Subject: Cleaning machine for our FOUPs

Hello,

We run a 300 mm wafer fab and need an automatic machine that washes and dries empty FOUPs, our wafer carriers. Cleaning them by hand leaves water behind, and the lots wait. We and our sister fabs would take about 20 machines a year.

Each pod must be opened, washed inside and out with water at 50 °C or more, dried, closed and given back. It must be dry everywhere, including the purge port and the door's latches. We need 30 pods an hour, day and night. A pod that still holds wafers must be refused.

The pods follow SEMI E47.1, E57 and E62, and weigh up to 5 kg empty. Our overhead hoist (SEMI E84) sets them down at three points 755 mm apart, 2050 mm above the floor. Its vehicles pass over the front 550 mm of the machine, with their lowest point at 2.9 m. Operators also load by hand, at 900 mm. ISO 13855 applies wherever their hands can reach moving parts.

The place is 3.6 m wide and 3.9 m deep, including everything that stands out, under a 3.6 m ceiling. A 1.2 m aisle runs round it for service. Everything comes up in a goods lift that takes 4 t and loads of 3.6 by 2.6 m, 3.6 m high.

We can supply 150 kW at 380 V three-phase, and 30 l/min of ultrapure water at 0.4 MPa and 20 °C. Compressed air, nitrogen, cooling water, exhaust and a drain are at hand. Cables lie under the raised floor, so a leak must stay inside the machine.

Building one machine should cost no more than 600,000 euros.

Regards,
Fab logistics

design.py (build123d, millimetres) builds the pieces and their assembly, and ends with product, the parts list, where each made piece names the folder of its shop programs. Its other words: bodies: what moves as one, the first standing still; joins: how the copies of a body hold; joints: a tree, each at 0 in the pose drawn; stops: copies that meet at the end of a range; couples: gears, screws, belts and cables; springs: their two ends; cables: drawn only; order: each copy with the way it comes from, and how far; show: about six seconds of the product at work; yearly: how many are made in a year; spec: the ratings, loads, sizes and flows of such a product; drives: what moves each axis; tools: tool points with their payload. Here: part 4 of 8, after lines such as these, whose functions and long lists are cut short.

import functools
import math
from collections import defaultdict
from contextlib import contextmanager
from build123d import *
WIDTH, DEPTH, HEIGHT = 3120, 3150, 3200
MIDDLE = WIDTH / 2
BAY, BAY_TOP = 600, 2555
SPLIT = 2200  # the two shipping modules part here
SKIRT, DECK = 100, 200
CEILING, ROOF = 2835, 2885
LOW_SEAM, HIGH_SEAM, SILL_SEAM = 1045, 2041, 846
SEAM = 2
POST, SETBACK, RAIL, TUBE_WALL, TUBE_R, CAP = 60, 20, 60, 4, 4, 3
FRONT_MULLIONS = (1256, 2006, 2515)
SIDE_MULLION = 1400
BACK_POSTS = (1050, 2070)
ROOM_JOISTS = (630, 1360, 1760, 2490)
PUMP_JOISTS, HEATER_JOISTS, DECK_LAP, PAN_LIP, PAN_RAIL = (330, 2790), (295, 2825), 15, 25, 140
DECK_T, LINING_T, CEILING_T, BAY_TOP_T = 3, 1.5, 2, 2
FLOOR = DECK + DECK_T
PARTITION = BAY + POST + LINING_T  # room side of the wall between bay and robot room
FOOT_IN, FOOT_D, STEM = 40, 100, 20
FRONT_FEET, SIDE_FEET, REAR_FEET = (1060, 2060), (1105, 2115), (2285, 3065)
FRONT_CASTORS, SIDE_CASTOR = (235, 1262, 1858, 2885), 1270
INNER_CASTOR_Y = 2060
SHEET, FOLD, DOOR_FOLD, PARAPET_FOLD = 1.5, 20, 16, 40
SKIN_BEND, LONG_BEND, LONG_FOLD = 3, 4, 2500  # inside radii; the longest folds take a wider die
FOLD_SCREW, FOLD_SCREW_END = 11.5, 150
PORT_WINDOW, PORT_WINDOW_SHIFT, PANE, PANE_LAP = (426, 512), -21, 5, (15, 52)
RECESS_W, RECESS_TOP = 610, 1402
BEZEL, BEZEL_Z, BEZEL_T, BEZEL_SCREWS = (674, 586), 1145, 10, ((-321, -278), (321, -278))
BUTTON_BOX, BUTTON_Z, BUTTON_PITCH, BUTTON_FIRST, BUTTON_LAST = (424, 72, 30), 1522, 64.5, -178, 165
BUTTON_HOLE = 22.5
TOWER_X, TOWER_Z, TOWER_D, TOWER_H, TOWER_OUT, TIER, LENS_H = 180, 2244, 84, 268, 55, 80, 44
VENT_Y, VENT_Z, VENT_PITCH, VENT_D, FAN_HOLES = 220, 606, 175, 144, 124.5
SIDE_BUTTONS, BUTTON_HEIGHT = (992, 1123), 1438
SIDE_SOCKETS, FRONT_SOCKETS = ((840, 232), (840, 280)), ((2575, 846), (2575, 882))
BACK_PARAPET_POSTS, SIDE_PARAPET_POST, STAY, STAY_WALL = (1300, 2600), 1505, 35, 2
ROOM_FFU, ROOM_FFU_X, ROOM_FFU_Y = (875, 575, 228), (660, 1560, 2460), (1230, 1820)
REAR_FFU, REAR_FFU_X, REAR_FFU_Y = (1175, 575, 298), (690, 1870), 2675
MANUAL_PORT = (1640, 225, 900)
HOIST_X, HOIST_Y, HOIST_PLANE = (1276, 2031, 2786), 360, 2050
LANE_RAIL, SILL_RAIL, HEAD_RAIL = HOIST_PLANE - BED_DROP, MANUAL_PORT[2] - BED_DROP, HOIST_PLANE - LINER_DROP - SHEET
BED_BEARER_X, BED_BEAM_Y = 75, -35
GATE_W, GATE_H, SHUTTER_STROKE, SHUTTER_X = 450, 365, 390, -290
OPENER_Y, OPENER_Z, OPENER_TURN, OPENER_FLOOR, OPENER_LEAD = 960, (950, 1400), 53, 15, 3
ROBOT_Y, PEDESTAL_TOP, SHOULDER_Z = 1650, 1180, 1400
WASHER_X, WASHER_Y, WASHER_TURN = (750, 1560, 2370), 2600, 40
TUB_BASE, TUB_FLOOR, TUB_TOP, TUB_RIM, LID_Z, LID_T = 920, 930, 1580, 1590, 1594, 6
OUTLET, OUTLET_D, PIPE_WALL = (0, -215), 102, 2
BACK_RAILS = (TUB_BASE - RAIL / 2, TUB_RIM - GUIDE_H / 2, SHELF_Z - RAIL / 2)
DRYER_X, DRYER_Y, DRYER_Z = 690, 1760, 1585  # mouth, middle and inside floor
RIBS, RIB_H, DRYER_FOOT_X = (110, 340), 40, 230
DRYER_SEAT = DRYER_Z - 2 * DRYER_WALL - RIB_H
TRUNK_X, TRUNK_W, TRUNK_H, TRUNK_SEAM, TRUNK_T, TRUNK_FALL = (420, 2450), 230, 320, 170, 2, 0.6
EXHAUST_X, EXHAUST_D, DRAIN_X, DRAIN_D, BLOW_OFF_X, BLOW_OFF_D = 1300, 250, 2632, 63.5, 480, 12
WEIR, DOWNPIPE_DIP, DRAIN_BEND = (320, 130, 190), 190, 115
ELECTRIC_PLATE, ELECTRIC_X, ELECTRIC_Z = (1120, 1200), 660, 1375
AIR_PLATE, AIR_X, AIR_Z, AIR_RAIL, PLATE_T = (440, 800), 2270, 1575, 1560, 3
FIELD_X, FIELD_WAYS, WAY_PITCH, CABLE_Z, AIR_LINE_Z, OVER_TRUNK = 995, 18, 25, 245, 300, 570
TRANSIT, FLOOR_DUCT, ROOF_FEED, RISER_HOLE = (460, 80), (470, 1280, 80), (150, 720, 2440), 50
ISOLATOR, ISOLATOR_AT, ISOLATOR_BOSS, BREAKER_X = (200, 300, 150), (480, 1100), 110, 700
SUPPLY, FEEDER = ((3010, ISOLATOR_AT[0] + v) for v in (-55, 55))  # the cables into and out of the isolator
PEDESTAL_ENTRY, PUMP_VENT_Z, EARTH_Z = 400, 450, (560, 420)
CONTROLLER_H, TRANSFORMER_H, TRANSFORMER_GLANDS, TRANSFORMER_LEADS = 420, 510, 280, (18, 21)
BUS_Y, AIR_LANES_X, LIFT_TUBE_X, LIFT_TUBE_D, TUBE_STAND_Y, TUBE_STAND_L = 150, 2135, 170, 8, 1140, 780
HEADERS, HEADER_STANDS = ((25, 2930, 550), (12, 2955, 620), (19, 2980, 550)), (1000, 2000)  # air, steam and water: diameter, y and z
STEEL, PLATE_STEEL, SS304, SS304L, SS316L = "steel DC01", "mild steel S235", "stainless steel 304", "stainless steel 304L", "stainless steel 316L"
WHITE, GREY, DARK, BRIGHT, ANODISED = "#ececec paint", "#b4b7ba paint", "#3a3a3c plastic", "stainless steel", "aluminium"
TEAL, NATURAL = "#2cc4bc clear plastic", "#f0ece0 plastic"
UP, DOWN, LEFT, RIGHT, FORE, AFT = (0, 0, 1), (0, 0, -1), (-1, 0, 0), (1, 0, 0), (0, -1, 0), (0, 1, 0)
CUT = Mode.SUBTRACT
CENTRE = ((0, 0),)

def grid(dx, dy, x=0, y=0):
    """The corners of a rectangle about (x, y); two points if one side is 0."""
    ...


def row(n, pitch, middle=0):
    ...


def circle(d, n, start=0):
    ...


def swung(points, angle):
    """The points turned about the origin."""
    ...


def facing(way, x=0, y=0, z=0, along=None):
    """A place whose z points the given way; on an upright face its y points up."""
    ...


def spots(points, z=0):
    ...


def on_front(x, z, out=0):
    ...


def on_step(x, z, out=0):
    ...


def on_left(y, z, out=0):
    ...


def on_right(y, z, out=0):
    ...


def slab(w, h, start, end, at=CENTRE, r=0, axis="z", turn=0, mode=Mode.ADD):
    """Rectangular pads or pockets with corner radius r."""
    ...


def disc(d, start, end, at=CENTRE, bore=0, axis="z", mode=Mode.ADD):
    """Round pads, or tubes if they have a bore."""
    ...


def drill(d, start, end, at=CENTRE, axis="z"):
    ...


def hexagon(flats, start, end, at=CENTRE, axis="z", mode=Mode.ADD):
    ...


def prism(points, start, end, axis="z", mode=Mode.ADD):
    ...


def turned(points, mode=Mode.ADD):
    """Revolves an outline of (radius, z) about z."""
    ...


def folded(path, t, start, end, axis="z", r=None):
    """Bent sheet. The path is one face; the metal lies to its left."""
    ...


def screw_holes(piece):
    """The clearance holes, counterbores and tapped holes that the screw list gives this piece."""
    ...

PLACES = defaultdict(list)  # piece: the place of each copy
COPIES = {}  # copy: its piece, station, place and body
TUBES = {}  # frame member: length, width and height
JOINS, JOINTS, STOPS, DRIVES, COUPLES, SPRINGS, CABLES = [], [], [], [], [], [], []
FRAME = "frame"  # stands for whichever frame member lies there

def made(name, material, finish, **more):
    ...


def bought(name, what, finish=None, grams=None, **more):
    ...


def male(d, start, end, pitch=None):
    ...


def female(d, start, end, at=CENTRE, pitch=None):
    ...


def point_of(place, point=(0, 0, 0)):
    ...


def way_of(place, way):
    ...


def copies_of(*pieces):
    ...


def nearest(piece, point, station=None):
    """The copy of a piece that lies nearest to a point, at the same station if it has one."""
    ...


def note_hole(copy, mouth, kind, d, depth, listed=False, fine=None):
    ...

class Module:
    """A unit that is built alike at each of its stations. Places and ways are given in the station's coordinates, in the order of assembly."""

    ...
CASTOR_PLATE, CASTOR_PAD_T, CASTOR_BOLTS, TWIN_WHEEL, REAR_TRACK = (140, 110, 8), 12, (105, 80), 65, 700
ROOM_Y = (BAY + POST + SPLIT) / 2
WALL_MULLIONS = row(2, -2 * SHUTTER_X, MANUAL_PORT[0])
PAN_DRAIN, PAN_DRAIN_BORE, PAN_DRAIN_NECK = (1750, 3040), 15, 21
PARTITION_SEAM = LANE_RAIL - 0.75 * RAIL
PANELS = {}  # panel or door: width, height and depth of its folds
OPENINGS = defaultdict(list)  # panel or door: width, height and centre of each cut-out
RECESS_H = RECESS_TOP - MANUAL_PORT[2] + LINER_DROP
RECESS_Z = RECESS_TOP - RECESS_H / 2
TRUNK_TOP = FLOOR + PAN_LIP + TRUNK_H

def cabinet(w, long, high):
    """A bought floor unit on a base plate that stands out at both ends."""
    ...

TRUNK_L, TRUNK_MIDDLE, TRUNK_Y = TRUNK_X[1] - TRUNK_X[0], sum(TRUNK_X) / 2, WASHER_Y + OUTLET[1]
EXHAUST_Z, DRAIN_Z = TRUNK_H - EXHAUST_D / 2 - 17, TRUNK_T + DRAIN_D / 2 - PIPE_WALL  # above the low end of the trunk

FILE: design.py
EXHAUST_OUT, DRAIN_OUT, FERRULE_L, DUCT_FLANGE = 55, 35, 28.6, (319, 292, 5)
SPIGOT_L = DEPTH + EXHAUST_OUT - TRUNK_Y - TRUNK_W / 2
DRAIN_LEGS = (DRAIN_X - TRUNK_X[1] - TRUNK_T, DEPTH + DRAIN_OUT - TRUNK_Y)


@made("Trunk trough", SS316L, BRIGHT)
def make_trunk_trough():
    """Parts the tubs' outflow: water runs down its floor to the drain, and air leaves above it. The floor lies on z = 0, with its low end at the origin."""
    half, knee, lean = TRUNK_W / 2, TRUNK_T + SKIN_BEND + 1, math.tan(math.radians(TRUNK_FALL))
    with BuildPart() as trough:
        folded([(-half, knee), (-half, 0), (half, 0), (half, knee)], TRUNK_T, -TRUNK_L, -knee * lean, "x", SKIN_BEND)
        for y, top in ((-half, TRUNK_SEAM), (half - TRUNK_T, TRUNK_H - TRUNK_T)):
            prism([(-TRUNK_L, knee), (-knee * lean, knee), *swung([(0, top), (-TRUNK_L, top)], TRUNK_FALL)], y, y + TRUNK_T, "y")
        drill(EXHAUST_D - 2 * PIPE_WALL, 0, half, swung([(EXHAUST_X - TRUNK_X[1], EXHAUST_Z)], TRUNK_FALL), "y")
    return trough.part


@made("Trunk weir", SS316L, BRIGHT)
def make_trunk_weir():
    """Seal welded round the exhaust's mouth. Its top is 60 above the downpipes' ends, so that the air turns up and drops its spray, and 130 above the drain's crown."""
    w, deep, high = WEIR
    with BuildPart() as weir:
        folded([(-w / 2, 0), (-w / 2, -deep), (w / 2, -deep), (w / 2, 0)], TRUNK_T, 0, high)
        prism([(0, 0), (-TRUNK_T, 0), (0, TRUNK_T)], -w / 2, w / 2, "x", CUT)
    return weir.part


@made("Trunk top", SS316L, BRIGHT)
def make_trunk_top():
    """Its apron meets the trough above the water."""
    with BuildPart() as top:
        folded([(TRUNK_W / 2, 0), (-TRUNK_W / 2, 0), (-TRUNK_W / 2, TRUNK_SEAM - TRUNK_H)], TRUNK_T, -TRUNK_L / 2, TRUNK_L / 2, "x", SKIN_BEND)
        drill(OUTLET_D + 10, -TRUNK_T, 0, [(x - TRUNK_MIDDLE, 0) for x in WASHER_X])
        drill(BLOW_OFF_D, -TRUNK_T, 0, [(BLOW_OFF_X - TRUNK_MIDDLE, 0)])
    return top.part


@made("Trunk end", SS316L, BRIGHT)
def make_trunk_end():
    """Closes the trunk and is its foot."""
    with BuildPart() as end:
        folded([(0, TRUNK_TOP - FLOOR + 4), (0, 0), (35, 0)], TRUNK_T, -TRUNK_W / 2 - 4, TRUNK_W / 2 + 4, "y")
        drill(25, 0, TRUNK_T, [(0, PUMP_VENT_Z - FLOOR)], "x")
    return end.part


@made("Trunk outlet end", SS316L, BRIGHT)
def make_trunk_outlet_end():
    """The drain leaves it level with the trough's floor, so that the trunk runs empty."""
    with BuildPart() as end:
        add(make_trunk_end())
        drill(DRAIN_D - 2 * PIPE_WALL, 0, TRUNK_T, [(0, PAN_LIP + DRAIN_Z)], "x")
    return end.part


@made("Exhaust pipe", SS316L, BRIGHT)
def make_spigot(d):
    with BuildPart() as pipe:
        disc(d, 0, SPIGOT_L, bore=d - 2 * PIPE_WALL)
    return pipe.part


@made("Drain pipe", SS316L, BRIGHT)
def make_drain_pipe():
    with BuildPart() as pipe:
        with BuildLine():
            FilletPolyline((0, 0), (DRAIN_LEGS[0], 0), DRAIN_LEGS, radius=DRAIN_BEND)
        with BuildSketch(Plane.YZ):
            Circle(DRAIN_D / 2)
            Circle(DRAIN_D / 2 - PIPE_WALL, mode=CUT)
        sweep()
    return pipe.part


@made("Exhaust flange", SS316L, BRIGHT)
def make_exhaust_flange():
    """Flat duct flange DN250 after DIN 24154, for eight M10."""
    outside, bolts, t = DUCT_FLANGE
    with BuildPart() as flange:
        disc(outside, -t, 0, bore=EXHAUST_D + 0.4)
        drill(11.5, -t, 0, circle(bolts, 8, 22.5))
    return flange.part


@bought("Drain ferrule", "316L clamp ferrule ISO 2852 for tube 63.5, weld end", BRIGHT, 130, material=SS316L)
def make_drain_ferrule():
    bore, rim = DRAIN_D / 2 - PIPE_WALL, 77.5 / 2
    with BuildPart() as ferrule:
        turned([(bore, 0), (DRAIN_D / 2, 0), (DRAIN_D / 2, FERRULE_L - 5.4), (rim, FERRULE_L - 2.85), (rim, FERRULE_L), (bore, FERRULE_L)])
        with Locations(Pos(0, 0, FERRULE_L)):
            Torus(70.5 / 2, 1.2, mode=CUT)
    return ferrule.part


@bought("Downpipe grommet", "EPDM pipe grommet 102", "black rubber", 60, material="rubber EPDM")
def make_downpipe_grommet():
    with BuildPart() as grommet:
        disc(OUTLET_D + 24, -TRUNK_T - 4, 4, bore=OUTLET_D)
        disc(OUTLET_D + 24, -TRUNK_T, 0, bore=OUTLET_D + 10, mode=CUT)
    return grommet.part


@made("Utility plinth", SS304, BRIGHT)
def make_utility_plinth():
    """Keeps the screws of the heaters and filters out of the drip pan."""
    with BuildPart() as plinth:
        folded([(108, -30), (108, 0), (-108, 0), (-108, -30)], 4, -400, 400, "y")
        screw_holes("Utility plinth")
    return plinth.part


@made("Valve plinth", SS304, BRIGHT)
def make_valve_plinth():
    """Carries the three manifolds in line; leads, tubes and leaked water pass under its arches."""
    pitch, arches = WASHER_X[1] - WASHER_X[0], [*BACK_POSTS, *(x + LIFT_TUBE_X for x in WASHER_X[:2])]
    with BuildPart() as plinth:
        folded([(50, -30), (50, 0), (-50, 0), (-50, -30)], 4, -pitch - 130, pitch + 130, "x")
        slab(30, 24, -50, 50, [(x - MIDDLE, -30) for x in arches], r=8, axis="y", mode=CUT)
        screw_holes("Valve plinth")
    return plinth.part


@made("Header stand", SS304, BRIGHT)
def make_header_stand():
    """A comb with a seat for each of the air, steam and water headers."""
    (_, first, low), (_, middle, high), _ = HEADERS
    side = [(middle - first + 24, 0), (middle - first + 24, low - FLOOR, 4), (10, low - FLOOR), (10, high - FLOOR)]
    with BuildPart() as stand:
        prism(side + [(-u, *rest) for u, *rest in side[::-1]], 0, 4)
        for d, y, z in HEADERS:
            drill(d + 0.4, 0, 4, [(y - middle, z - FLOOR)])
    return stand.part


LOW_PORT, HIGH_PORT = 50, 1000


def heater_cabinet(w, long, high, side):
    """A heater's case: a display in front, a louvred service cover toward the machine's side panel, and two lifting eyes."""
    cabinet(w, long, high)
    slab(120, 80, -long / 2 - 3, -long / 2, [(0, high - 150)], r=4, axis="y")
    slab(96, 36, -long / 2 - 3, -long / 2 - 2, [(0, high - 140)], r=2, axis="y", mode=CUT)
    slab(long - 60, high - 320, side * w / 2, side * (w / 2 + 2), [(0, high / 2 - 60)], r=8, axis="x")
    slab(long - 140, 6, side * (w / 2 - 2), side * (w / 2 + 2), [(0, z) for z in row(8, 16, high - 320)], axis="x", mode=CUT)
    disc(40, -5, 5, grid(long - 80, 0, y=high + 16), bore=22, axis="x")


@bought("Water heater", "ultrapure water heater, PFA and quartz, 380 V 60 kW, with flow switch, thermostat and thermal cut-out", GREY, 110000)
def make_water_heater():
    with BuildPart() as heater:
        heater_cabinet(200, 500, 1500, 1)
        disc(32, -108, -100, [(175, LOW_PORT)], bore=19, axis="x")
        disc(32, 250, 275, [(0, HIGH_PORT)], bore=19, axis="y")
        screw_holes("Water heater")
    return heater.part


@bought("Steam generator", "clean steam generator 380 V 12 kW, with level switch, relief valve and thermal cut-out", GREY, 55000)
def make_steam_generator():
    with BuildPart() as boiler:
        heater_cabinet(200, 300, 1000, -1)
        disc(63, -170, -150, [(0, 740)], axis="y")  # pressure gauge
        turned([(0, 1000), (9, 1000), (9, 1020), (17, 1020), (17, 1060), (11, 1060), (11, 1100, 5), (0, 1100)])  # relief valve
        disc(22, 100, 108, [(110, 120), (110, 480)], bore=12, axis="x")
        screw_holes("Steam generator")
    return boiler.part


@bought("Air heater", "in-line air heater 380 V 18 kW, with flow switch, thermostat and thermal cut-out", BRIGHT, 32000)
def make_air_heater():
    with BuildPart() as heater:
        slab(190, 190, 0, 5, r=10)
        turned([(0, 5), (75, 5), (75, 1100), (95, 1100), (95, 1130), (65, 1130), (65, 1250, 15), (0, 1250)])
        disc(34, 70, 100, [(0, HIGH_PORT)], bore=25, axis="y")
        disc(34, 70, 100, [(0, 120)], bore=25, axis="x")
        screw_holes("Air heater")
    return heater.part


@bought("Water filter", "PFA cartridge filter 20 inch, 0.05 micron", NATURAL, 4500)
@bought("Air filter", "stainless gas filter 20 inch, 0.003 micron", BRIGHT, 7000)
def make_line_filter(name):
    with BuildPart() as housing:
        slab(150, 150, 0, 5, r=10)
        turned([(0, 5), (60, 5), (60, 90), (50, 90), (50, 620, 30), (16, 620), (16, 650), (0, 650)])
        disc(32, 55, 80, [(0, LOW_PORT)], bore=19, axis="x")
        screw_holes(name)
    return housing.part


VALVE_PORTS = [(x, 19 if k % 2 else -19) for k, x in enumerate(row(11, 20))]  # staggered, 43 apart, so that a spanner reaches each nut


@bought("Process valves", "PFA manifold with six air-opened, spring-closed diaphragm valves and flow meter", NATURAL, 3200)
def make_process_valves():
    """Water to the lances; water, steam and air to the mast; air to the left and to the right lances, which blow in turn and drive the water off the door."""
    with BuildPart() as manifold:
        slab(256, 80, 0, 5, r=5)
        slab(224, 60, 5, 80, r=4)
        disc(34, -85, -30, [(x, 45) for x in row(6, 36)], axis="y")
        disc(16, 80, 98, VALVE_PORTS, bore=8)
        disc(24, 30, 48, [(x, 45) for x in row(3, 70)], bore=12, axis="y")
        screw_holes("Process valves")
    return manifold.part


PIPE_THREAD, NIPPLE_L, INLET_L, SHUTOFF_L, SHUTOFF_H = (26.44, 1.814), 14, 90, 76, 110  # G3/4
INLET_THREADS = male(36, 0, 22, 1.5) + female(PIPE_THREAD[0], -INLET_L, NIPPLE_L + 4 - INLET_L, pitch=PIPE_THREAD[1])


@bought("Water inlet", "PFA bulkhead shutoff valve and regulator 25, M36, 0.4 MPa", NATURAL, 900, threads=INLET_THREADS)
@bought("Cooling inlet", "twin bulkhead shutoff valve for cooling water, with a check valve in the return at its side, M36", BRIGHT, 1200, threads=INLET_THREADS)
@bought("Air inlet", "bulkhead lockout valve and regulator 25, M36, 0.7 MPa", BRIGHT, 1400, threads=INLET_THREADS)
@bought("Nitrogen inlet", "bulkhead nitrogen shutoff valve and regulator, M36, 0.3 MPa", BRIGHT, 1200, threads=INLET_THREADS)
def make_inlet_valve():
    with BuildPart() as valve:
        slab(54, 54, -INLET_L, 0, r=6)
        disc(36, 0, 22)
        disc(44, 27, 85, [(0, -55)], axis="y")
        drill(22, -INLET_L, 22)
        drill(PIPE_THREAD[0], -INLET_L, NIPPLE_L + 4 - INLET_L)
    return valve.part


@bought("Shutoff valve", "PFA diaphragm valve 25, air opened, spring closed, G3/4 with O-ring", NATURAL, 850, threads=male(PIPE_THREAD[0], 0, NIPPLE_L, PIPE_THREAD[1]))
def make_shutoff_valve():
    """Shuts on a leak alarm, and whenever the stop circuit dumps the air."""
    middle = [(0, -SHUTOFF_L / 2)]
    with BuildPart() as valve:
        slab(54, 54, -SHUTOFF_L, 0, r=6)
        disc(PIPE_THREAD[0], 0, NIPPLE_L)
        disc(40, 27, 45, middle, axis="y")
        disc(64, 45, SHUTOFF_H, middle, axis="y")
        drill(19, -SHUTOFF_L, NIPPLE_L)
    return valve.part


KERB, KERB_AT = (610, 620, 20), (380, 1880)


@made("Pump kerb", SS304, BRIGHT)
def make_pump_kerb():
    """Two, seal welded to the deck and to each other, make a tray of 7 litres under a pump and its cooling lines."""
    x, y = KERB[0] / 2, KERB[1] / 2
    with BuildPart() as strip:
        folded([(-x, y - DECK_T), (-x, -y), (x, -y)], DECK_T, 0, KERB[2])
    return strip.part


@bought("Bulkhead nut", "bulkhead nut M36x1.5", BRIGHT, 50, threads=female(36, 0, 8, pitch=1.5))
def make_bulkhead_nut():
    with BuildPart() as nut:
        hexagon(46, 0, 8)
        drill(36, 0, 8)
    return nut.part


@bought("Leak sensor", "optical leak sensor 24 V, adhesive foot", DARK, 40)
def make_leak_sensor():
    with BuildPart() as sensor:
        turned([(0, 0), (18, 0), (18, 14, 4), (0, 14)])
    return sensor.part


# ================================================================ electrics and pneumatics
@made("Electric plate", "galvanised steel DX51D", "zinc steel")
def make_electric_plate():
    with BuildPart() as plate:
        slab(*ELECTRIC_PLATE, -PLATE_T, 0, r=8)
        screw_holes("Electric plate")
    return plate.part


@made("Pneumatic plate", "galvanised steel DX51D", "zinc steel")
def make_pneumatic_plate():
    with BuildPart() as plate:
        slab(*AIR_PLATE, -PLATE_T, 0, r=8)
        screw_holes("Pneumatic plate")
    return plate.part


DIN_L, DIN_H, DUCT_SLOTS, FIN_PITCH = 960, 7.5, 40, 12


@bought("DIN rail", "DIN rail 35 x 7.5 x 960", "zinc steel", 320)
def make_din_rail():
    half = [(13.5, 0), (13.5, DIN_H - 1), (17.5, DIN_H - 1), (17.5, DIN_H), (12.5, DIN_H), (12.5, 1)]
    with BuildPart() as rail:
        prism(half + [(-u, v) for u, v in half[::-1]], -DIN_L / 2, DIN_L / 2, "x")
        screw_holes("DIN rail")
    return rail.part

@bought("Wire duct", "self-adhesive slotted wiring duct 60 x 60 x 960", "#8c9094 plastic", 450)
def make_wire_duct():
    with BuildPart() as duct:
        slab(DIN_L, 60, 0, 60)
        slab(DIN_L, 56, 2, 60, mode=CUT)
        slab(12, 60, 15, 60, [(x, 0) for x in row(23, DUCT_SLOTS)], mode=CUT)
    return duct.part


# Devices on the rails: what is bought, finish, grams, width of one pole, poles, height, depth
RAIL_DEVICES = {
    "Branch breakers": ("circuit breakers for transformer and 230 V loads, 24 poles, with 30 mA residual-current trips for the lamps", NATURAL, 3000, 18, 24, 85, 72),
    "Lamp relays": ("bank of eighteen solid-state relays 230 V 30 A", "#404448 plastic", 4500, 23, 18, 100, 110),
    "Lamp contactors": ("two contactors in series, 230 V 65 A, with mirror contacts, coils 24 V", "#8c9094 plastic", 1700, 45, 2, 110, 120),
    "Power supply": ("power supply 24 V 480 W", ANODISED, 1300, 85, 1, 125, 128),
    "Controller": ("PLC with seven input and output modules, 24 V 40 W", "#505860 plastic", 1800, 40, 8, 100, 90),
    "Safety relay": ("safety controller 24 V", "#d8b020 plastic", 450, 23, 3, 100, 115),
    "Terminal strip": ("thirty terminals 6 mm2 with earth terminals", "#8c9094 plastic", 500, 8, 30, 60, 46),
}
# Devices screwed to a plate: what is bought, finish, grams, width, height, depth, ways of its terminals
PLATE_DEVICES = {
    "Main breaker": ("main circuit breaker and isolator 380 V 250 A, with shunt trip 24 V", DARK, 2400, 105, 165, 90, 3),
    "Safety contactor": ("contactor 380 V 225 A, coil 24 V", "#8c9094 plastic", 4500, 120, 170, 150, 3),
    "Load breakers": ("six three-pole circuit breakers 380 V on a 250 A busbar: 100, 32, 25, 16, 6 and 6 A", NATURAL, 5400, 450, 120, 100, 18),
    "Heater relay": ("three three-phase solid-state relays 380 V, 150, 50 and 50 A, on a cooling tunnel of 0.05 K/W with thermal switch 80 C", ANODISED, 9200, 324, 120, 160, 9),
    "Servo drive": ("three-axis servo drive with heat sink, 3 x 750 W 230 V, with safe torque off", DARK, 3800, 180, 170, 170, 6),
    "Field terminals": ("terminal block of eighteen ways, three of them for 70 mm2, with earth bar", "#8c9094 plastic", 2200, FIELD_WAYS * WAY_PITCH, 170, 60, FIELD_WAYS),
    "Valve island": ("valve island 24 V, 32 stations, each one 5/2 or two 3/2 solenoid valves, with vacuum ejector", "#8c9094 plastic", 3600, 400, 110, 70, 32),
    "Air service unit": ("filter regulator with dump valve 24 V and pressure switch, 0.5 MPa", "#3060a0 plastic", 1500, 190, 150, 80, 3),
    "Shuttle stop valve": ("monitored twin blocking valve 24 V, spring closed, 12 ms, with a regulator of 0.2 MPa for the outward stroke", "#d8b020 plastic", 700, 56, 120, 70, 2),
    "Computer": ("fanless industrial computer 24 V 60 W", DARK, 3000, 240, 170, 80, 6),
}
for device, (what, finish, grams, *_) in RAIL_DEVICES.items():
    bought(device, f"{what}, with rail clip", finish, grams)
for device, (what, finish, grams, *_) in PLATE_DEVICES.items():
    bought(device, what, finish, grams)


@functools.cache
def make_rail_device(name):
    pole, poles, high, deep = RAIL_DEVICES[name][3:]
    with BuildPart() as device:
        slab(pole * poles, high, -4, 0.7 * deep)
        slab(pole - 1, 0.55 * high, 0.7 * deep, deep, [(x, 0) for x in row(poles, pole)])
        slab(pole * poles, 35, -4, 0, mode=CUT)
    return device.part


@functools.cache
def make_plate_device(name):
    what, _, _, w, high, deep, ways = PLATE_DEVICES[name]
    with BuildPart() as device:
        slab(w, high + 30, 0, 4, r=3)
        slab(w, high, 4, deep, r=3)
        slab(0.6 * w / ways, 18, deep - 12, deep, [(x, y) for x in row(ways, w / ways) for y in row(2, high - 30)], mode=CUT)
        if "heat sink" in what:
            slab(FIN_PITCH - 3, high, 8, deep / 2, [(x, 0) for x in row(w // FIN_PITCH - 1, FIN_PITCH)], mode=CUT)
        if "isolator" in what:
            slab(26, 56, deep, deep + 6, r=3)
            slab(18, 12, deep + 6, deep + 34, [(0, 14)], r=3)
        screw_holes(name)
    return device.part


RELAY_FAN, RELAY_FAN_HOLES, TUNNEL_SLOTS = (120, 38), 105, (19, 5, 3)  # slots: number, pitch and width


@functools.cache
def make_heater_relay():
    """Nine poles on a finned tunnel. Its fan blows along the plate, so that no hot air rises into the duct above."""
    w, high, deep, poles = PLATE_DEVICES["Heater relay"][3:]
    slots, pitch, wide = TUNNEL_SLOTS
    with BuildPart() as relay:
        slab(w, high + 30, 0, 4, r=3)
        slab(w, high, 4, 4 + high)
        slab(wide, high - 16, -w / 2, w / 2, [(y, high / 2) for y in row(slots, pitch)], axis="x", mode=CUT)
        slab(w / poles - 2, high - 10, 4 + high, deep, [(x, 0) for x in row(poles, w / poles)], r=2)
        screw_holes("Heater relay")
    return relay.part


@bought("Relay fan", "fan 120 x 38 with finger guard, 24 V 12 W", "black plastic", 380)
def make_relay_fan():
    side, deep = RELAY_FAN
    with BuildPart() as fan:
        slab(side, side, 0, deep, r=6)
        drill(side - 6, 0, deep)
        disc(50, 4, deep)
        for strut in (0, 90):
            slab(side - 2, 4, deep - 2, deep, turn=strut)
        for ring in row(3, 16, 84):
            disc(ring, deep - 2, deep, bore=ring - 4)
        with Locations(*[Rot(0, 0, blade) * Pos(38, 0, 18) * Rot(35, 0, 0) for blade in range(0, 360, 72)]):
            Box(33, 26, 1.5)
        screw_holes("Relay fan")
    return fan.part


BOARD, BOARD_R, BOARD_HOLES = (180, 100, 1.6), 2, grid(112, 88)
BOARD_CHANNELS, BOARD_PLUGS, BOARD_PLUG_Y = row(3, 56), (20, -21), 9  # one channel a hoist port, with plugs for head and controller
BOARD_TERMINALS, BOARD_TERMINAL_Y = (-70, 32), -42  # supply and leak sensors


@made("Interface board", "FR4", "green plastic")
def make_interface_board():
    """Isolates the hoist handshake (SEMI E84) and the leak sensors from the controller."""
    with BuildPart() as board:
        slab(*BOARD[:2], 0, BOARD[2], r=BOARD_R)
        drill(3.2, 0, BOARD[2], [hole for x in BOARD_CHANNELS for hole in grid(0, 47.1, x + BOARD_PLUGS[0], BOARD_PLUG_Y)])  # board locks of the D-sub sockets (IEC 60807-3)
        screw_holes("Interface board")
    return board.part


@bought("Board standoff", "STANDOFF M3x12")
def make_board_standoff():
    with BuildPart() as standoff:
        disc(4.2, 0, 12, bore=3)
    return standoff.part


@bought("Cable transit", "EPDM cable entry frame 460 x 80", "black rubber", 140, material="rubber EPDM")
def make_cable_transit():
    w, h = TRANSIT
    with BuildPart() as transit:
        slab(w, h, -LINING_T, 0, r=2)
        for z in (-LINING_T - 4, 0):
            slab(w + 8, h + 8, z, z + 4, r=6)
        slab(w - 12, h - 12, -LINING_T - 4, 4, r=6, mode=CUT)
    return transit.part


@bought("Cable grommet", "EPDM cable grommet 20", "black rubber", 3, material="rubber EPDM")
def make_cable_grommet():
    with BuildPart() as grommet:
        turned([(4.5, 3), (14, 3), (14, 0), (10, 0), (10, -CEILING_T), (11.2, -CEILING_T), (9.5, -CEILING_T - 5), (4.5, -CEILING_T - 5)])
    return grommet.part


@bought("Riser grommet", "EPDM cable grommet 50, bore 40", "black rubber", 12, material="rubber EPDM")
def make_riser_grommet():
    with BuildPart() as grommet:
        turned([(RISER_HOLE / 2 + r, z) for r, z in ((-5, 3), (4, 3), (4, 0), (0, 0), (0, -CEILING_T), (1.2, -CEILING_T), (-0.5, -CEILING_T - 5), (-5, -CEILING_T - 5))])
    return grommet.part


DISCONNECTOR = "enclosed rotary switch-disconnector 380 V 250 A with detent and padlockable handle"
HANDLE_W, BOSS_H, PADLOCK_R = 20, 6, 38


@bought("Isolator case", DISCONNECTOR, "#d8b020 plastic", 5500)
def make_isolator_case():
    """Its boss stands through the panel. With the handle off, a padlock passes through it and the tall stop."""
    w, high, deep = ISOLATOR
    glands = [(y - ISOLATOR_AT[0], x - WIDTH + SHEET) for x, y in (SUPPLY, FEEDER)]
    with BuildPart() as case:
        slab(w, high, -deep, 0, r=10)
        disc(63, -high / 2 - 40, -high / 2, glands, bore=45, axis="y")
        disc(ISOLATOR_BOSS, 0, BOSS_H)
        slab(20, 8, BOSS_H, BOSS_H + 8, [(PADLOCK_R, -HANDLE_W / 2 - 4)])
        slab(8, 20, BOSS_H, BOSS_H + 26, [(-HANDLE_W / 2 - 4, PADLOCK_R)])
        drill(9, -HANDLE_W, 0, [(PADLOCK_R, BOSS_H + 16)], "x")
        drill(12.1, -40, BOSS_H)
        screw_holes("Isolator case")
    return case.part


@bought("Isolator handle", DISCONNECTOR, "#c0281e plastic", 120)
def make_isolator_handle():
    with BuildPart() as handle:
        disc(12, -40, BOSS_H + 1)
        slab(ISOLATOR_BOSS - 6, HANDLE_W, BOSS_H + 1, BOSS_H + 26, r=3)
        drill(9, -HANDLE_W, HANDLE_W, [(PADLOCK_R, BOSS_H + 16)], "y")
    return handle.part


@bought("Supply gland", "cable gland M63 for the fab's supply", BRIGHT, 380, threads=male(63, 0, -12, 1.5))
def make_supply_gland():
    with BuildPart() as gland:
        turned([(0, -12), (31.5, -12), (31.5, 45, 8), (0, 45)])
        for z in (0, 18):
            hexagon(68, z, z + 10)
        drill(45, -12, 45)
    return gland.part


@bought("Gland nut", "gland lock nut M63x1.5", BRIGHT, 60, threads=female(63, 0, 6, pitch=1.5))
def make_gland_nut():
    with BuildPart() as nut:
        hexagon(70, 0, 6)
        drill(63, 0, 6)
    return nut.part


EARTH_BOSS, EARTH_D, LUG_T, LUG_MOUTH = (36, 19), 14, 4, (0, 50, 7)


@made("Earth boss", SS304, BRIGHT, threads=female(10, -EARTH_BOSS[1], 0))
def make_earth_boss():
    """One is welded to each module's frame, and masked when that is coated."""
    with BuildPart() as boss:
        disc(EARTH_BOSS[0], -EARTH_BOSS[1], 0, bore=10)
    return boss.part


@bought("Earth lug", "tinned copper compression lug 70 mm2 for M10", "zinc steel", 40)
def make_earth_lug():
    with BuildPart() as lug:
        slab(24, 38, 0, LUG_T, [(0, 7)], r=6)
        disc(EARTH_D + 2, 22, LUG_MOUTH[1], [LUG_MOUTH[::2]], axis="y")
        screw_holes("Earth lug")
    return lug.part


@bought("Cable ring", "stainless cable ring 40 on a stand-off with M8 stud", BRIGHT, 110, threads=male(8, 0, -10))
def make_cable_ring():
    eye = [(0, BUS_Y - POST)]
    with BuildPart() as ring:
        disc(8, -10, 0)
        hexagon(13, 0, BUS_Y - POST - 21)
        disc(50, -8, 8, eye, bore=40, axis="x")
        slab(10, 3, -8, 8, [(22, BUS_Y - POST)], axis="x", mode=CUT)
    return ring.part


@made("Tube stand", SS304, BRIGHT)
def make_tube_stand():
    """A long bridge that the air tubes are tied to, clear of the deck; cables cross under it through the windows."""
    high = AIR_LINE_Z - 4 - FLOOR
    with BuildPart() as stand:
        folded([(95, 2), (75, 2), (75, high), (-75, high), (-75, 2), (-95, 2)], 2, -TUBE_STAND_L / 2, TUBE_STAND_L / 2, "y")
        slab(4, 10, high - 2, high, [(x, y) for x in row(5, 27) for y in row(4, 240)], r=1.5, mode=CUT)
        slab(260, 44, -80, 80, [(y, high / 2) for y in row(2, 340)], r=10, axis="x", mode=CUT)
    return stand.part


@made("Floor duct", SS304, BRIGHT)
def make_floor_duct():
    """Covers the cables where a fitter walks; the dryers' and the robot's leave by its sides."""
    (half, long), high = (size / 2 for size in FLOOR_DUCT[:2]), FLOOR_DUCT[2]
    with BuildPart() as duct:
        folded([(-half - 25, 0), (-half, 0), (-half, high), (half, high), (half, 0), (half + 25, 0)], 2, -long, long, "y")
        slab(130, 40, -half - 5, half + 5, [(15, CABLE_Z - FLOOR)], r=10, axis="x", mode=CUT)
        screw_holes("Floor duct")
    return duct.part


@bought("Robot controller", "six-axis servo controller 380 V 6 kW with safe torque off", "#505860 paint", 38000)
def make_robot_controller():
    with BuildPart() as controller:
        cabinet(460, 380, CONTROLLER_H)
        slab(300, 8, -190, -186, [(0, z) for z in row(8, 20, 300)], axis="y", mode=CUT)
        screw_holes("Robot controller")
    return controller.part


@bought("Transformer", "three-phase isolating transformer 380 V to 230 V, 25 kVA", GREY, 140000)
def make_transformer():
    """Three limbs between clamped yokes; each coil has a ring of cooling ducts between its windings. The M32 glands of its terminal box grip both leads."""
    limbs = [(x, 0) for x in row(3, 152)]
    with BuildPart() as transformer:
        slab(60, 260, 0, 5, grid(400, 0), r=6)
        for z in (5, 335):
            slab(440, 110, z, z + 85, r=3)
            slab(440, 20, z + 5, z + 80, grid(0, 90), mode=CUT)
        slab(64, 62, 90, 335, limbs)
        disc(144, 105, 320, limbs)
        drill(12, 105, 320, [(x + u, v) for x, _ in limbs for u, v in circle(112, 16)])
        glands = grid(TRANSFORMER_GLANDS, 0)
        slab(TRANSFORMER_GLANDS + 60, 90, 420, TRANSFORMER_H - 30, r=6)
        hexagon(36, TRANSFORMER_H - 30, TRANSFORMER_H - 10, glands)
        disc(32, TRANSFORMER_H - 10, TRANSFORMER_H, glands)
        disc(44, -5, 5, grid(396, 0, y=438), bore=24, axis="y")
        screw_holes("Transformer")
    return transformer.part


# ================================================================ layout, in the order of assembly
ORDER = []
machine = Module(ORDER)
ACROSS, BASE = (POST, WIDTH - POST), (SKIRT, DECK)
BAY_SPAN, ROOM_SPAN, REAR_SPAN = (POST, BAY), (BAY + POST, SPLIT - POST), (SPLIT + POST, DEPTH - POST)
FRONT_LINE, WALL_LINE, ROOM_LINE, REAR_LINE, BACK_LINE = (SETBACK, POST), (BAY, BAY + POST), (SPLIT - POST, SPLIT), (SPLIT, SPLIT + POST), (DEPTH - POST, DEPTH)
BACK_RAIL_LINE = (DEPTH - POST, DEPTH - SETBACK)
FLUSH_SIDES, SET_BACK_SIDES = ((0, POST), (WIDTH - POST, WIDTH)), ((SETBACK, POST), (WIDTH - POST, WIDTH - SETBACK))
BACK_BAYS = list(zip((POST, *(x + POST / 2 for x in BACK_POSTS)), (*(x - POST / 2 for x in BACK_POSTS), WIDTH - POST)))
OPENERS = list(zip(("Left", "Right"), ROOM_JOISTS[::3], OPENER_Z))
BAY_EAVES, POST_TOP = BAY_TOP - BAY_TOP_T, HEIGHT - CAP
INWARD = facing(DOWN)  # turns a place on a sheet to look at its back


def about(middle, size=RAIL):
    return (middle - size / 2, middle + size / 2)


def under(top, size=RAIL):
    return (top - size, top)


def tube(name, x, y, z, way=UP, **joins):
    """A frame member that fills the given spans; it is welded to each member of its module that it butts against."""
    spans = (x, y, z)
    sizes = [b - a for a, b in spans]
    long = sizes.index(max(sizes))
    start = [a if k == long else (a + b) / 2 for k, (a, b) in enumerate(spans)]
    others = copies_of(*TUBES)
    TUBES[name] = (sizes[long], sizes[1 if long == 0 else 0], sizes[1 if long == 2 else 2])
    made(name, SS304, WHITE)
    machine.put(name, facing((UP, UP, AFT)[long], *start, along=(RIGHT, AFT, UP)[long]), way, 20, **joins)
    for other in others:
        low, high = COPIES[other]["span"]
        shared = sorted(min(b, q) - max(a, p) for (a, b), p, q in zip(spans, low, high))
        if abs(shared[0]) < 0.01 and shared[1] > 10 and (low[1] < SPLIT) == (y[0] < SPLIT):
            JOINS.append([copies_of(name)[-1], other, "weld"])


def pierce(piece, places, d, depth, kind="clear", module=machine, fine=None):
    """Holes for what is mounted in a piece; `fine` is the pitch of a fine thread."""
    for station, origin in module.stations.items():
        for place in places:
            note_hole(nearest(piece, point_of(origin * place, (0, 0, -1)), station), origin * place, kind, d, depth, True, fine)


def stand_on(feet, castors=()):
    """Bushes in the base rails, with their levelling feet and castors."""
    pierce(FRAME, [facing(DOWN, x, y, SKIRT) for x, y in (*feet, *castors)], 28.2, TUBE_WALL)
    machine.put("Foot bush", spots((*feet, *castors), SKIRT), DOWN, 35, weld=FRAME)
    machine.put("Levelling foot", spots(feet), DOWN)
    if castors:
        machine.put("Castor", spots(castors), DOWN)


def heavy_castors(points):
    """Twin castors, bolted to pads that are welded under joists."""
    machine.put("Castor pad", spots(points, SKIRT), DOWN, weld=FRAME)
    for place in spots(points, SKIRT - CASTOR_PAD_T):
        machine.put("Heavy castor", place, DOWN)
        machine.screw("Cap screw M10x20", "Heavy castor", "Castor pad", grid(*CASTOR_BOLTS), Pos(0, 0, -CASTOR_PLATE[2]) * INWARD, CASTOR_PLATE[2], last=True)


def earth_point(x, y, z, turn=0):
    """A boss on the front of an upright, with the lug of its protective conductor."""
    face = facing(FORE, x, y - EARTH_BOSS[1], z) * Rot(0, 0, turn)
    machine.put("Earth boss", face, FORE, weld=FRAME)
    machine.put("Earth lug", face, FORE)
    machine.screw("Cap screw M10x20", "Earth lug", "Earth boss", CENTRE, LUG_T, LUG_T, last=True)


def pegs(module, holder, points, z, deep, body="frame", travel=40):
    pierce(holder, spots(points, z), 6, deep, "tap", module)
    module.put("Nest peg", spots(points, z), UP, travel, body)


# ---------------------------------------------------------------- frames
def front_frame():
    lane = MANUAL_PORT[0]
    tube("Front base rail", ACROSS, FRONT_LINE, BASE)
    for hand, flush, set_back in zip(("Left", "Right"), FLUSH_SIDES, SET_BACK_SIDES):
        tube(f"{hand} bay post", flush, (0, POST), (SKIRT, BAY_EAVES))
        tube("Bay base rail", set_back, BAY_SPAN, BASE)
        tube(f"{hand} wall post", flush, WALL_LINE, (SKIRT, POST_TOP))
        tube("Room base rail", set_back, ROOM_SPAN, BASE)
        tube(f"{hand} room post", flush, ROOM_LINE, (SKIRT, POST_TOP))
    tube("Wall base beam", ACROSS, WALL_LINE, BASE)
    tube("Split base beam", ACROSS, ROOM_LINE, BASE)
    for x in (ROOM_JOISTS[0], *FRONT_MULLIONS[:2]):
        tube("Bay joist", about(x), BAY_SPAN, BASE)
    for x in ROOM_JOISTS + PUMP_JOISTS:
        tube("Room joist", about(x), ROOM_SPAN, BASE)
    machine.put("Robot pad", Pos(MIDDLE, ROBOT_Y, DECK))
    machine.put("Bay deck", Pos(MIDDLE, sum(BAY_SPAN) / 2, DECK))
    machine.put("Room deck", Pos(MIDDLE, ROOM_Y, DECK))
    bearers = {"Bay deck": copies_of("Bay joist", "Bay base rail", "Front base rail", "Wall base beam"),
               "Room deck": copies_of("Room joist", "Room base rail", "Wall base beam", "Split base beam"), "Robot pad": copies_of("Room joist")[1:3]}
    JOINS.extend([f"{deck}-1", member, "weld"] for deck, members in bearers.items() for member in members)

    # front of the bay and the wall behind it
    for hand, x in zip(("Left", "Middle", "Right"), FRONT_MULLIONS):
        tube(f"{hand} front mullion", about(x), FRONT_LINE, (DECK, HEAD_RAIL - RAIL))
    for x in WALL_MULLIONS:
        tube("Wall mullion", about(x), WALL_LINE, (DECK, LANE_RAIL - RAIL))
    left_wall, right_wall = (POST, lane + SHUTTER_X - RAIL / 2), (lane - SHUTTER_X + RAIL / 2, WIDTH - POST)
    tube("Cover rail", (POST, FRONT_MULLIONS[0] - RAIL / 2), FRONT_LINE, about(LOW_SEAM, 100))
    tube("Sill rail", (FRONT_MULLIONS[0] + RAIL / 2, FRONT_MULLIONS[1] - RAIL / 2), FRONT_LINE, under(SILL_RAIL))
    tube("Gate rail", (left_wall[1] + RAIL, right_wall[0] - RAIL), WALL_LINE, under(SILL_RAIL))
    for x in row(2, 2 * BED_BEARER_X, lane):
        tube("Lane bearer", about(x), BAY_SPAN, under(SILL_RAIL))
    tube("Left wall rail", left_wall, WALL_LINE, under(SILL_RAIL))
    tube("Right wall rail", right_wall, WALL_LINE, under(AIR_RAIL))
    machine.put("Recess liner", Pos(*MANUAL_PORT), FORE)
    JOINS.extend(["Recess liner-1", mullion, "weld"] for mullion in copies_of("Wall mullion"))
    machine.put("Recess roof", Pos(lane, (BAY + SHEET) / 2, RECESS_TOP), FORE, weld="Recess liner")
    tube("Head rail", ACROSS, FRONT_LINE, under(HEAD_RAIL))
    tube("Wall lane beam", ACROSS, WALL_LINE, under(LANE_RAIL))
    for set_back in SET_BACK_SIDES:
        for top in (LANE_RAIL, BAY_EAVES):
            tube("Bay side rail", set_back, BAY_SPAN, under(top))
    tube("Front lane beam", ACROSS, about(HOIST_Y + BED_BEAM_Y), under(LANE_RAIL))
    machine.put("Hoist liner", [Pos(x, HOIST_Y, HOIST_PLANE) for x in HOIST_X], weld="Head rail")
    tube("Eaves rail", ACROSS, FRONT_LINE, under(BAY_EAVES, 50))
    tube("Step beam", ACROSS, WALL_LINE, under(BAY_TOP, 50))
    machine.put("Lower partition", facing(FORE, MIDDLE, BAY + POST, FLOOR), AFT, weld=("Wall lane beam", "Wall mullion"))
    machine.put("Upper partition", facing(FORE, MIDDLE, BAY + POST, PARTITION_SEAM), AFT, weld=("Wall lane beam", "Step beam"))
    machine.put("Bay top", Pos(MIDDLE, 0, BAY_EAVES), weld="Eaves rail")
    machine.join("Hoist liner", weld="Bay top")

    # sides, stands and ceiling of the robot room
    behind = (SIDE_MULLION + RAIL / 2, SPLIT - POST)
    for hand, set_back in zip(("Left", "Right"), SET_BACK_SIDES):
        tube(f"{hand} side mullion", set_back, about(SIDE_MULLION), (DECK, CEILING))
        tube("Hinge stile", set_back, under(behind[1], 40), (DECK, CEILING))
        for top in (DRYER_SEAT, HIGH_SEAM + RAIL / 2):
            tube("Room side rail", set_back, (behind[0], behind[1] - 40), under(top))
    tube("Hinge stile", SET_BACK_SIDES[1], (PARTITION - LINING_T, PARTITION - LINING_T + 40), (DECK, CEILING))
    for x in (KERB_AT[0], WIDTH - KERB_AT[0]):
        for turn in (0, 180):
            machine.put("Pump kerb", Pos(x, KERB_AT[1], FLOOR) * Rot(0, 0, turn), weld="Room deck")
    for hand, x, z in OPENERS:
        tube(f"{hand} opener leg", about(x), about(OPENER_Y), (FLOOR, z - OPENER_FLOOR - 10), weld="Room deck")
    for x, bearer in ((ROOM_JOISTS[0], (POST, ROOM_JOISTS[0] + RAIL / 2)), (ROOM_JOISTS[-1], (ROOM_JOISTS[-1] - RAIL / 2, WIDTH - POST))):
        for y in row(2, 2 * DRYER_FOOT_X, DRYER_Y):
            tube("Dryer leg", about(x), about(y), (FLOOR, DRYER_SEAT - RAIL), weld="Room deck")
            tube("Dryer bearer", bearer, about(y), under(DRYER_SEAT))
    for name, line in (("Ceiling beam", WALL_LINE), ("Room tie beam", ROOM_LINE)):
        tube(name, ACROSS, line, (CEILING, ROOF))
    for flush in FLUSH_SIDES:
        tube("Room ceiling rail", flush, ROOM_SPAN, (CEILING, ROOF))
    for x in row(4, ROOM_FFU_X[1] - ROOM_FFU_X[0], MIDDLE):
        tube("Room ceiling joist", about(x, 50), ROOM_SPAN, (CEILING, ROOF))
    machine.put("Room ceiling", Pos(MIDDLE, SPLIT, ROOF))
    JOINS.extend(["Room ceiling-1", joist, "weld"] for joist in copies_of("Room ceiling joist"))
    machine.put("Post cap", spots(grid(WIDTH - POST, SPLIT - BAY - POST, MIDDLE, (BAY + SPLIT) / 2), POST_TOP), weld=FRAME)

    corners, sides = grid(WIDTH - POST, 0, MIDDLE, POST / 2), row(2, WIDTH - 2 * FOOT_IN, MIDDLE)
    machine.put("Foot plug", spots(corners, SKIRT), DOWN, weld=FRAME)
    machine.put("Levelling foot", spots(corners), DOWN)
    earth_point(WALL_MULLIONS[0], BAY, EARTH_Z[0])
    stand_on([(x, y) for x in FRONT_FEET for y in (FOOT_IN, SPLIT - POST / 2)] + [(x, y) for x in sides for y in SIDE_FEET],
             [(x, FOOT_IN) for x in FRONT_CASTORS] + [(x, SIDE_CASTOR) for x in sides])
    heavy_castors([(x, INNER_CASTOR_Y) for x in ROOM_JOISTS[::3]])


def rear_frame():
    bearers = row(4, WASHER_X[1] - WASHER_X[0], MIDDLE)
    joists = (HEATER_JOISTS[0], *bearers[1:3], HEATER_JOISTS[1])
    tube("Rear base beam", ACROSS, REAR_LINE, BASE)
    for hand, flush, set_back in zip(("Left", "Right"), FLUSH_SIDES, SET_BACK_SIDES):
        tube(f"{hand} split post", flush, REAR_LINE, (SKIRT, POST_TOP))
        tube("Rear base rail", set_back, REAR_SPAN, (SKIRT, SKIRT + PAN_RAIL))
        tube(f"{hand} back post", flush, BACK_LINE, (SKIRT, POST_TOP))
    for name, bay, post in zip(("Back base rail", "Middle base rail", "Back base rail"), BACK_BAYS, (*BACK_POSTS, None)):
        tube(name, bay, BACK_RAIL_LINE, BASE)
        if post:
            tube("Middle back post", about(post), BACK_LINE, (SKIRT, CEILING))
    for x in joists:
        tube("Rear joist", about(x), REAR_SPAN, BASE)
    machine.put("Drip pan", Pos(MIDDLE, sum(REAR_SPAN) / 2, DECK))
    JOINS.extend(["Drip pan-1", member, "weld"] for member in copies_of("Rear joist", "Rear base rail"))
    pierce("Drip pan", [Pos(*PAN_DRAIN, FLOOR)], PAN_DRAIN_NECK + 0.2, DECK_T)
    machine.put("Pan drain cock", Pos(*PAN_DRAIN, DECK), DOWN, weld="Drip pan")
    for x in bearers[1:3]:
        tube("Tub leg", about(x), REAR_LINE, (DECK, TUB_BASE - RAIL))
    tube("Tub beam", ACROSS, REAR_LINE, under(TUB_BASE))
    for bay, upper in zip(BACK_BAYS, ("Upper back rail", "Shelf rail", "Upper back rail")):
        for name, z, high in zip(("Back rail", "Lift rail", upper), BACK_RAILS, (RAIL, 100, RAIL)):
            tube(name, bay, BACK_RAIL_LINE, about(z, high))
    for x in bearers:
        tube("Tub bearer", about(x, 100), REAR_SPAN, under(TUB_BASE))
    for name, line in (("Wash tie beam", REAR_LINE), ("Ceiling beam", BACK_LINE)):
        tube(name, ACROSS, line, (CEILING, ROOF))
    for span in (*FLUSH_SIDES, *(about(x + REAR_FFU[0] / 2) for x in REAR_FFU_X)):
        tube("Rear ceiling rail", span, REAR_SPAN, (CEILING, ROOF))
    machine.put("Rear ceiling", Pos(MIDDLE, SPLIT, ROOF))
    JOINS.extend(["Rear ceiling-1", rail, "weld"] for rail in copies_of("Rear ceiling rail"))
    machine.put("Post cap", spots(grid(WIDTH - POST, DEPTH - SPLIT - POST, MIDDLE, (SPLIT + DEPTH) / 2), POST_TOP), weld=FRAME)
    earth_point(bearers[1], SPLIT, EARTH_Z[1], 180)
    stand_on([(x, y) for x in (FOOT_IN, WIDTH - FOOT_IN) for y in REAR_FEET] + [(MIDDLE, sum(line) / 2) for line in (REAR_LINE, BACK_RAIL_LINE)])
    heavy_castors([(x, y) for x in HEATER_JOISTS for y in row(2, REAR_TRACK, sum(REAR_SPAN) / 2)])


# ---------------------------------------------------------------- skin
LOW, MID, HIGH = (SKIRT, LOW_SEAM - SEAM / 2), (LOW_SEAM + SEAM / 2, HIGH_SEAM - SEAM / 2), (HIGH_SEAM + SEAM / 2, CEILING)


def panel(name, wall, across, high, depth=FOLD, material=STEEL):
    """A tray that fills two spans of a wall."""
    PANELS[name] = (across[1] - across[0], high[1] - high[0], depth)
    made(name, material, WHITE)
    place = wall(sum(across) / 2, sum(high) / 2)
    machine.put(name, place, way_of(place, UP))
    return place


def fixed_panel(name, wall, across, high, depth=FOLD):
    """A stainless tray that is welded between two posts."""
    place = panel(name, wall, across, high, depth, SS304)
    JOINS.extend([copies_of(name)[-1], nearest(FRAME, point_of(place, (u, 0, -depth / 2))), "weld"] for u in row(2, across[1] - across[0]))


def fold_screws(name, edges=(LEFT, RIGHT), then=(), draw=50):
    """Screws from inside, through the folds of a panel into the frame."""
    w, h, _ = PANELS[name]
    for edge in edges:
        face = facing(tuple(-v for v in edge), edge[0] * (w / 2 - SHEET), edge[1] * (h / 2 - SHEET), -FOLD_SCREW)
        clear = way_of(PLACES[name][0] * face, (0, 0, draw))
        machine.screw("Button screw M5x10", name, FRAME, grid((h if edge[0] else w) - 2 * FOLD_SCREW_END, 0), face, SHEET, then=[clear, *then])


def cut_out(piece, place, w, h):
    local = COPIES[nearest(piece, point_of(place))]["place"].inverse() * place
    opening = (w, h, tuple(point_of(local)[:2]))
    OPENINGS[piece] += [] if opening in OPENINGS[piece] else [opening]


def panel_devices(piece, places, sheets, grip=SHEET, nut="Panel nut", d=BUTTON_HOLE, then=()):
    """Buttons and sockets go in from outside and take a nut behind the sheet."""
    for sheet in sheets:
        pierce(sheet, places, d, grip)
    machine.put(piece, places, way_of(places[0], UP))
    machine.put(nut, [place * Pos(0, 0, -grip) * INWARD for place in places], way_of(places[0], DOWN), 50, then=then)


def side_skin(left, right, span):
    """The panels of one bay of both side walls: {name: heights}."""
    for wall, panels, way in ((on_left, left, 1), (on_right, right, -1)):
        for name, high in panels.items():
            panel(name, wall, span, high)
            fold_screws(name, then=[(way * POST, 0, 0)])


def parapet(name, wall, span, posts):
    outward = way_of(wall(0, 0), UP)
    with machine.aside(f"{name.lower()} {len(PLACES[name]) + 1}", outward):
        fixed_panel(name, wall, span, (ROOF, HEIGHT), PARAPET_FOLD)
        machine.put("Parapet post", [wall(u, (ROOF + HEIGHT) / 2, -SHEET - LONG_BEND) for u in posts], -Vector(outward), 45, weld=name)


def front_module_skin():
    for wall in (on_left, on_right):
        parapet("Room parapet", wall, ROOM_SPAN, [SIDE_PARAPET_POST])
    fixed_panel("Long parapet", on_step, ACROSS, (ROOF, HEIGHT), PARAPET_FOLD)
    fixed_panel("Step panel", on_step, ACROSS, (BAY_TOP, CEILING))
    side_skin({"Vent panel": LOW, "Bay middle panel": MID, "Bay top panel": (HIGH[0], BAY_EAVES)}, {"Bay right panel": (SKIRT, BAY_EAVES)}, BAY_SPAN)
    side_skin({"Room low panel": LOW, "Room middle panel": MID}, {"Room right panel": HIGH}, ROOM_SPAN)
    panel("Room top panel", on_left, (ROOM_SPAN[0], SIDE_MULLION - SEAM / 2), HIGH)
    fold_screws("Room top panel", (RIGHT, AFT), [(POST, 0, 0)])
    fans = row(3, VENT_PITCH, VENT_Z)
    machine.put("Cabinet fan", [facing(RIGHT, SHEET, VENT_Y, z) for z in fans], RIGHT, 100)
    vents = [corner for z in fans for corner in grid(FAN_HOLES, FAN_HOLES, sum(BAY_SPAN) / 2 - VENT_Y, z - sum(LOW) / 2)[::3]]
    machine.screw("Button screw M4x10", "Vent panel", "Cabinet fan", vents, 0, SHEET)
    panel_devices("Stop button", [on_left(y, BUTTON_HEIGHT) for y in SIDE_BUTTONS], ["Room middle panel"])
    panel_devices("Earth socket", [on_left(y, z) for y, z in SIDE_SOCKETS], ["Room low panel"], nut="Nut M10", d=10.5)


def from_behind(screw, sheet, into, places, grip=SHEET):
    """Screws through the back of a sheet into what sits on its face."""
    back = Pos(0, 0, -grip) * INWARD
    local = (COPIES[copies_of(sheet)[0]]["place"] * back).inverse()
    machine.screw(screw, sheet, into, [point_of(local * place)[:2] for place in places], back, grip)


def bosses(name, points):
    machine.put("Panel boss", [on_front(x, z, -SETBACK) for x, z in points], AFT, weld=name)


def boss_screws(mullion, points, sideways):
    """Screws from inside, through a mullion into a panel's bosses."""
    back = facing(UP, z=(POST - SETBACK) / 2)
    local = COPIES[f"{mullion}-1"]["place"].inverse()
    machine.screw("Cap screw M6x12", mullion, "Panel boss", [point_of(local * on_front(x, z))[:2] for x, z in points], back, TUBE_WALL,
                  sunk=POST - SETBACK - TUBE_WALL, then=[(sideways, 0, 0)])


def fascia():
    with machine.aside("fascia", FORE):
        panel("Fascia", on_front, ACROSS, (HIGH[0], BAY_EAVES))
        panes = [on_front(x + PORT_WINDOW_SHIFT, BAY_TOP - PORT_WINDOW[1] / 2) for x in HOIST_X]
        for pane in panes:
            cut_out("Fascia", pane * Pos(0, (PANE_LAP[0] - PANE_LAP[1]) / 2), PORT_WINDOW[0] - 2 * PANE_LAP[0], PORT_WINDOW[1] - sum(PANE_LAP))
        machine.put("Port window", panes, FORE, glue="Fascia")
        machine.unit(dict.fromkeys(("Tower body", "Yellow lens", "Amber lens", "Red lens"), "frame"), Pos(TOWER_X, -TOWER_OUT, TOWER_Z), FORE)
        from_behind("Button screw M4x10", "Fascia", "Tower body", [on_front(TOWER_X, z) for z in row(2, TIER, TOWER_Z + TOWER_H / 2 + 4)])
        pierce("Fascia", [on_front(TOWER_X, TOWER_Z + 25)], 12, SHEET)
    fold_screws("Fascia", then=[(0, 120, 0), (0, 0, -700)], draw=2)


def port_panel():
    x = MANUAL_PORT[0]
    left, right = ([(edge, z) for z in (SILL_SEAM + 100, HIGH_SEAM - 150)] for edge in (FRONT_MULLIONS[0] + 16, FRONT_MULLIONS[1] - 16))
    with machine.aside("port panel", FORE):
        panel("Port panel", on_front, (FRONT_MULLIONS[0] + SEAM / 2, FRONT_MULLIONS[1] - SEAM / 2), (SILL_SEAM + SEAM / 2, MID[1]))
        cut_out("Port panel", on_front(x, RECESS_Z), RECESS_W, RECESS_H)
        cut_out("Port panel", on_front(x, BUTTON_Z), BUTTON_BOX[0] - 20, BUTTON_BOX[1] - 20)
        bosses("Port panel", left + right + [(x + u, BEZEL_Z + v) for u, v in BEZEL_SCREWS])
        machine.put("Button box", on_front(x, BUTTON_Z, BUTTON_BOX[2]), FORE, weld="Port panel")
        machine.put("Recess bezel", on_front(x, BEZEL_Z), FORE)
        from_behind("Button screw M4x6", "Port panel", "Recess bezel", [on_front(u, BEZEL_Z + BEZEL[1] / 2 - 18) for u in row(2, BEZEL[0] - 200, x)])
        machine.screw("Button screw M6x20", "Recess bezel", "Panel boss", BEZEL_SCREWS, BEZEL_T, BEZEL_T + SHEET, between="Port panel")
        panel_devices("Red button", [on_front(x + BUTTON_FIRST + k * BUTTON_PITCH, BUTTON_Z, BUTTON_BOX[2]) for k in range(5)], ["Button box"])
        panel_devices("Stop button", [on_front(x + BUTTON_LAST, BUTTON_Z, BUTTON_BOX[2])], ["Button box"])
    boss_screws("Left front mullion", left, -150)
    boss_screws("Middle front mullion", right, 150)
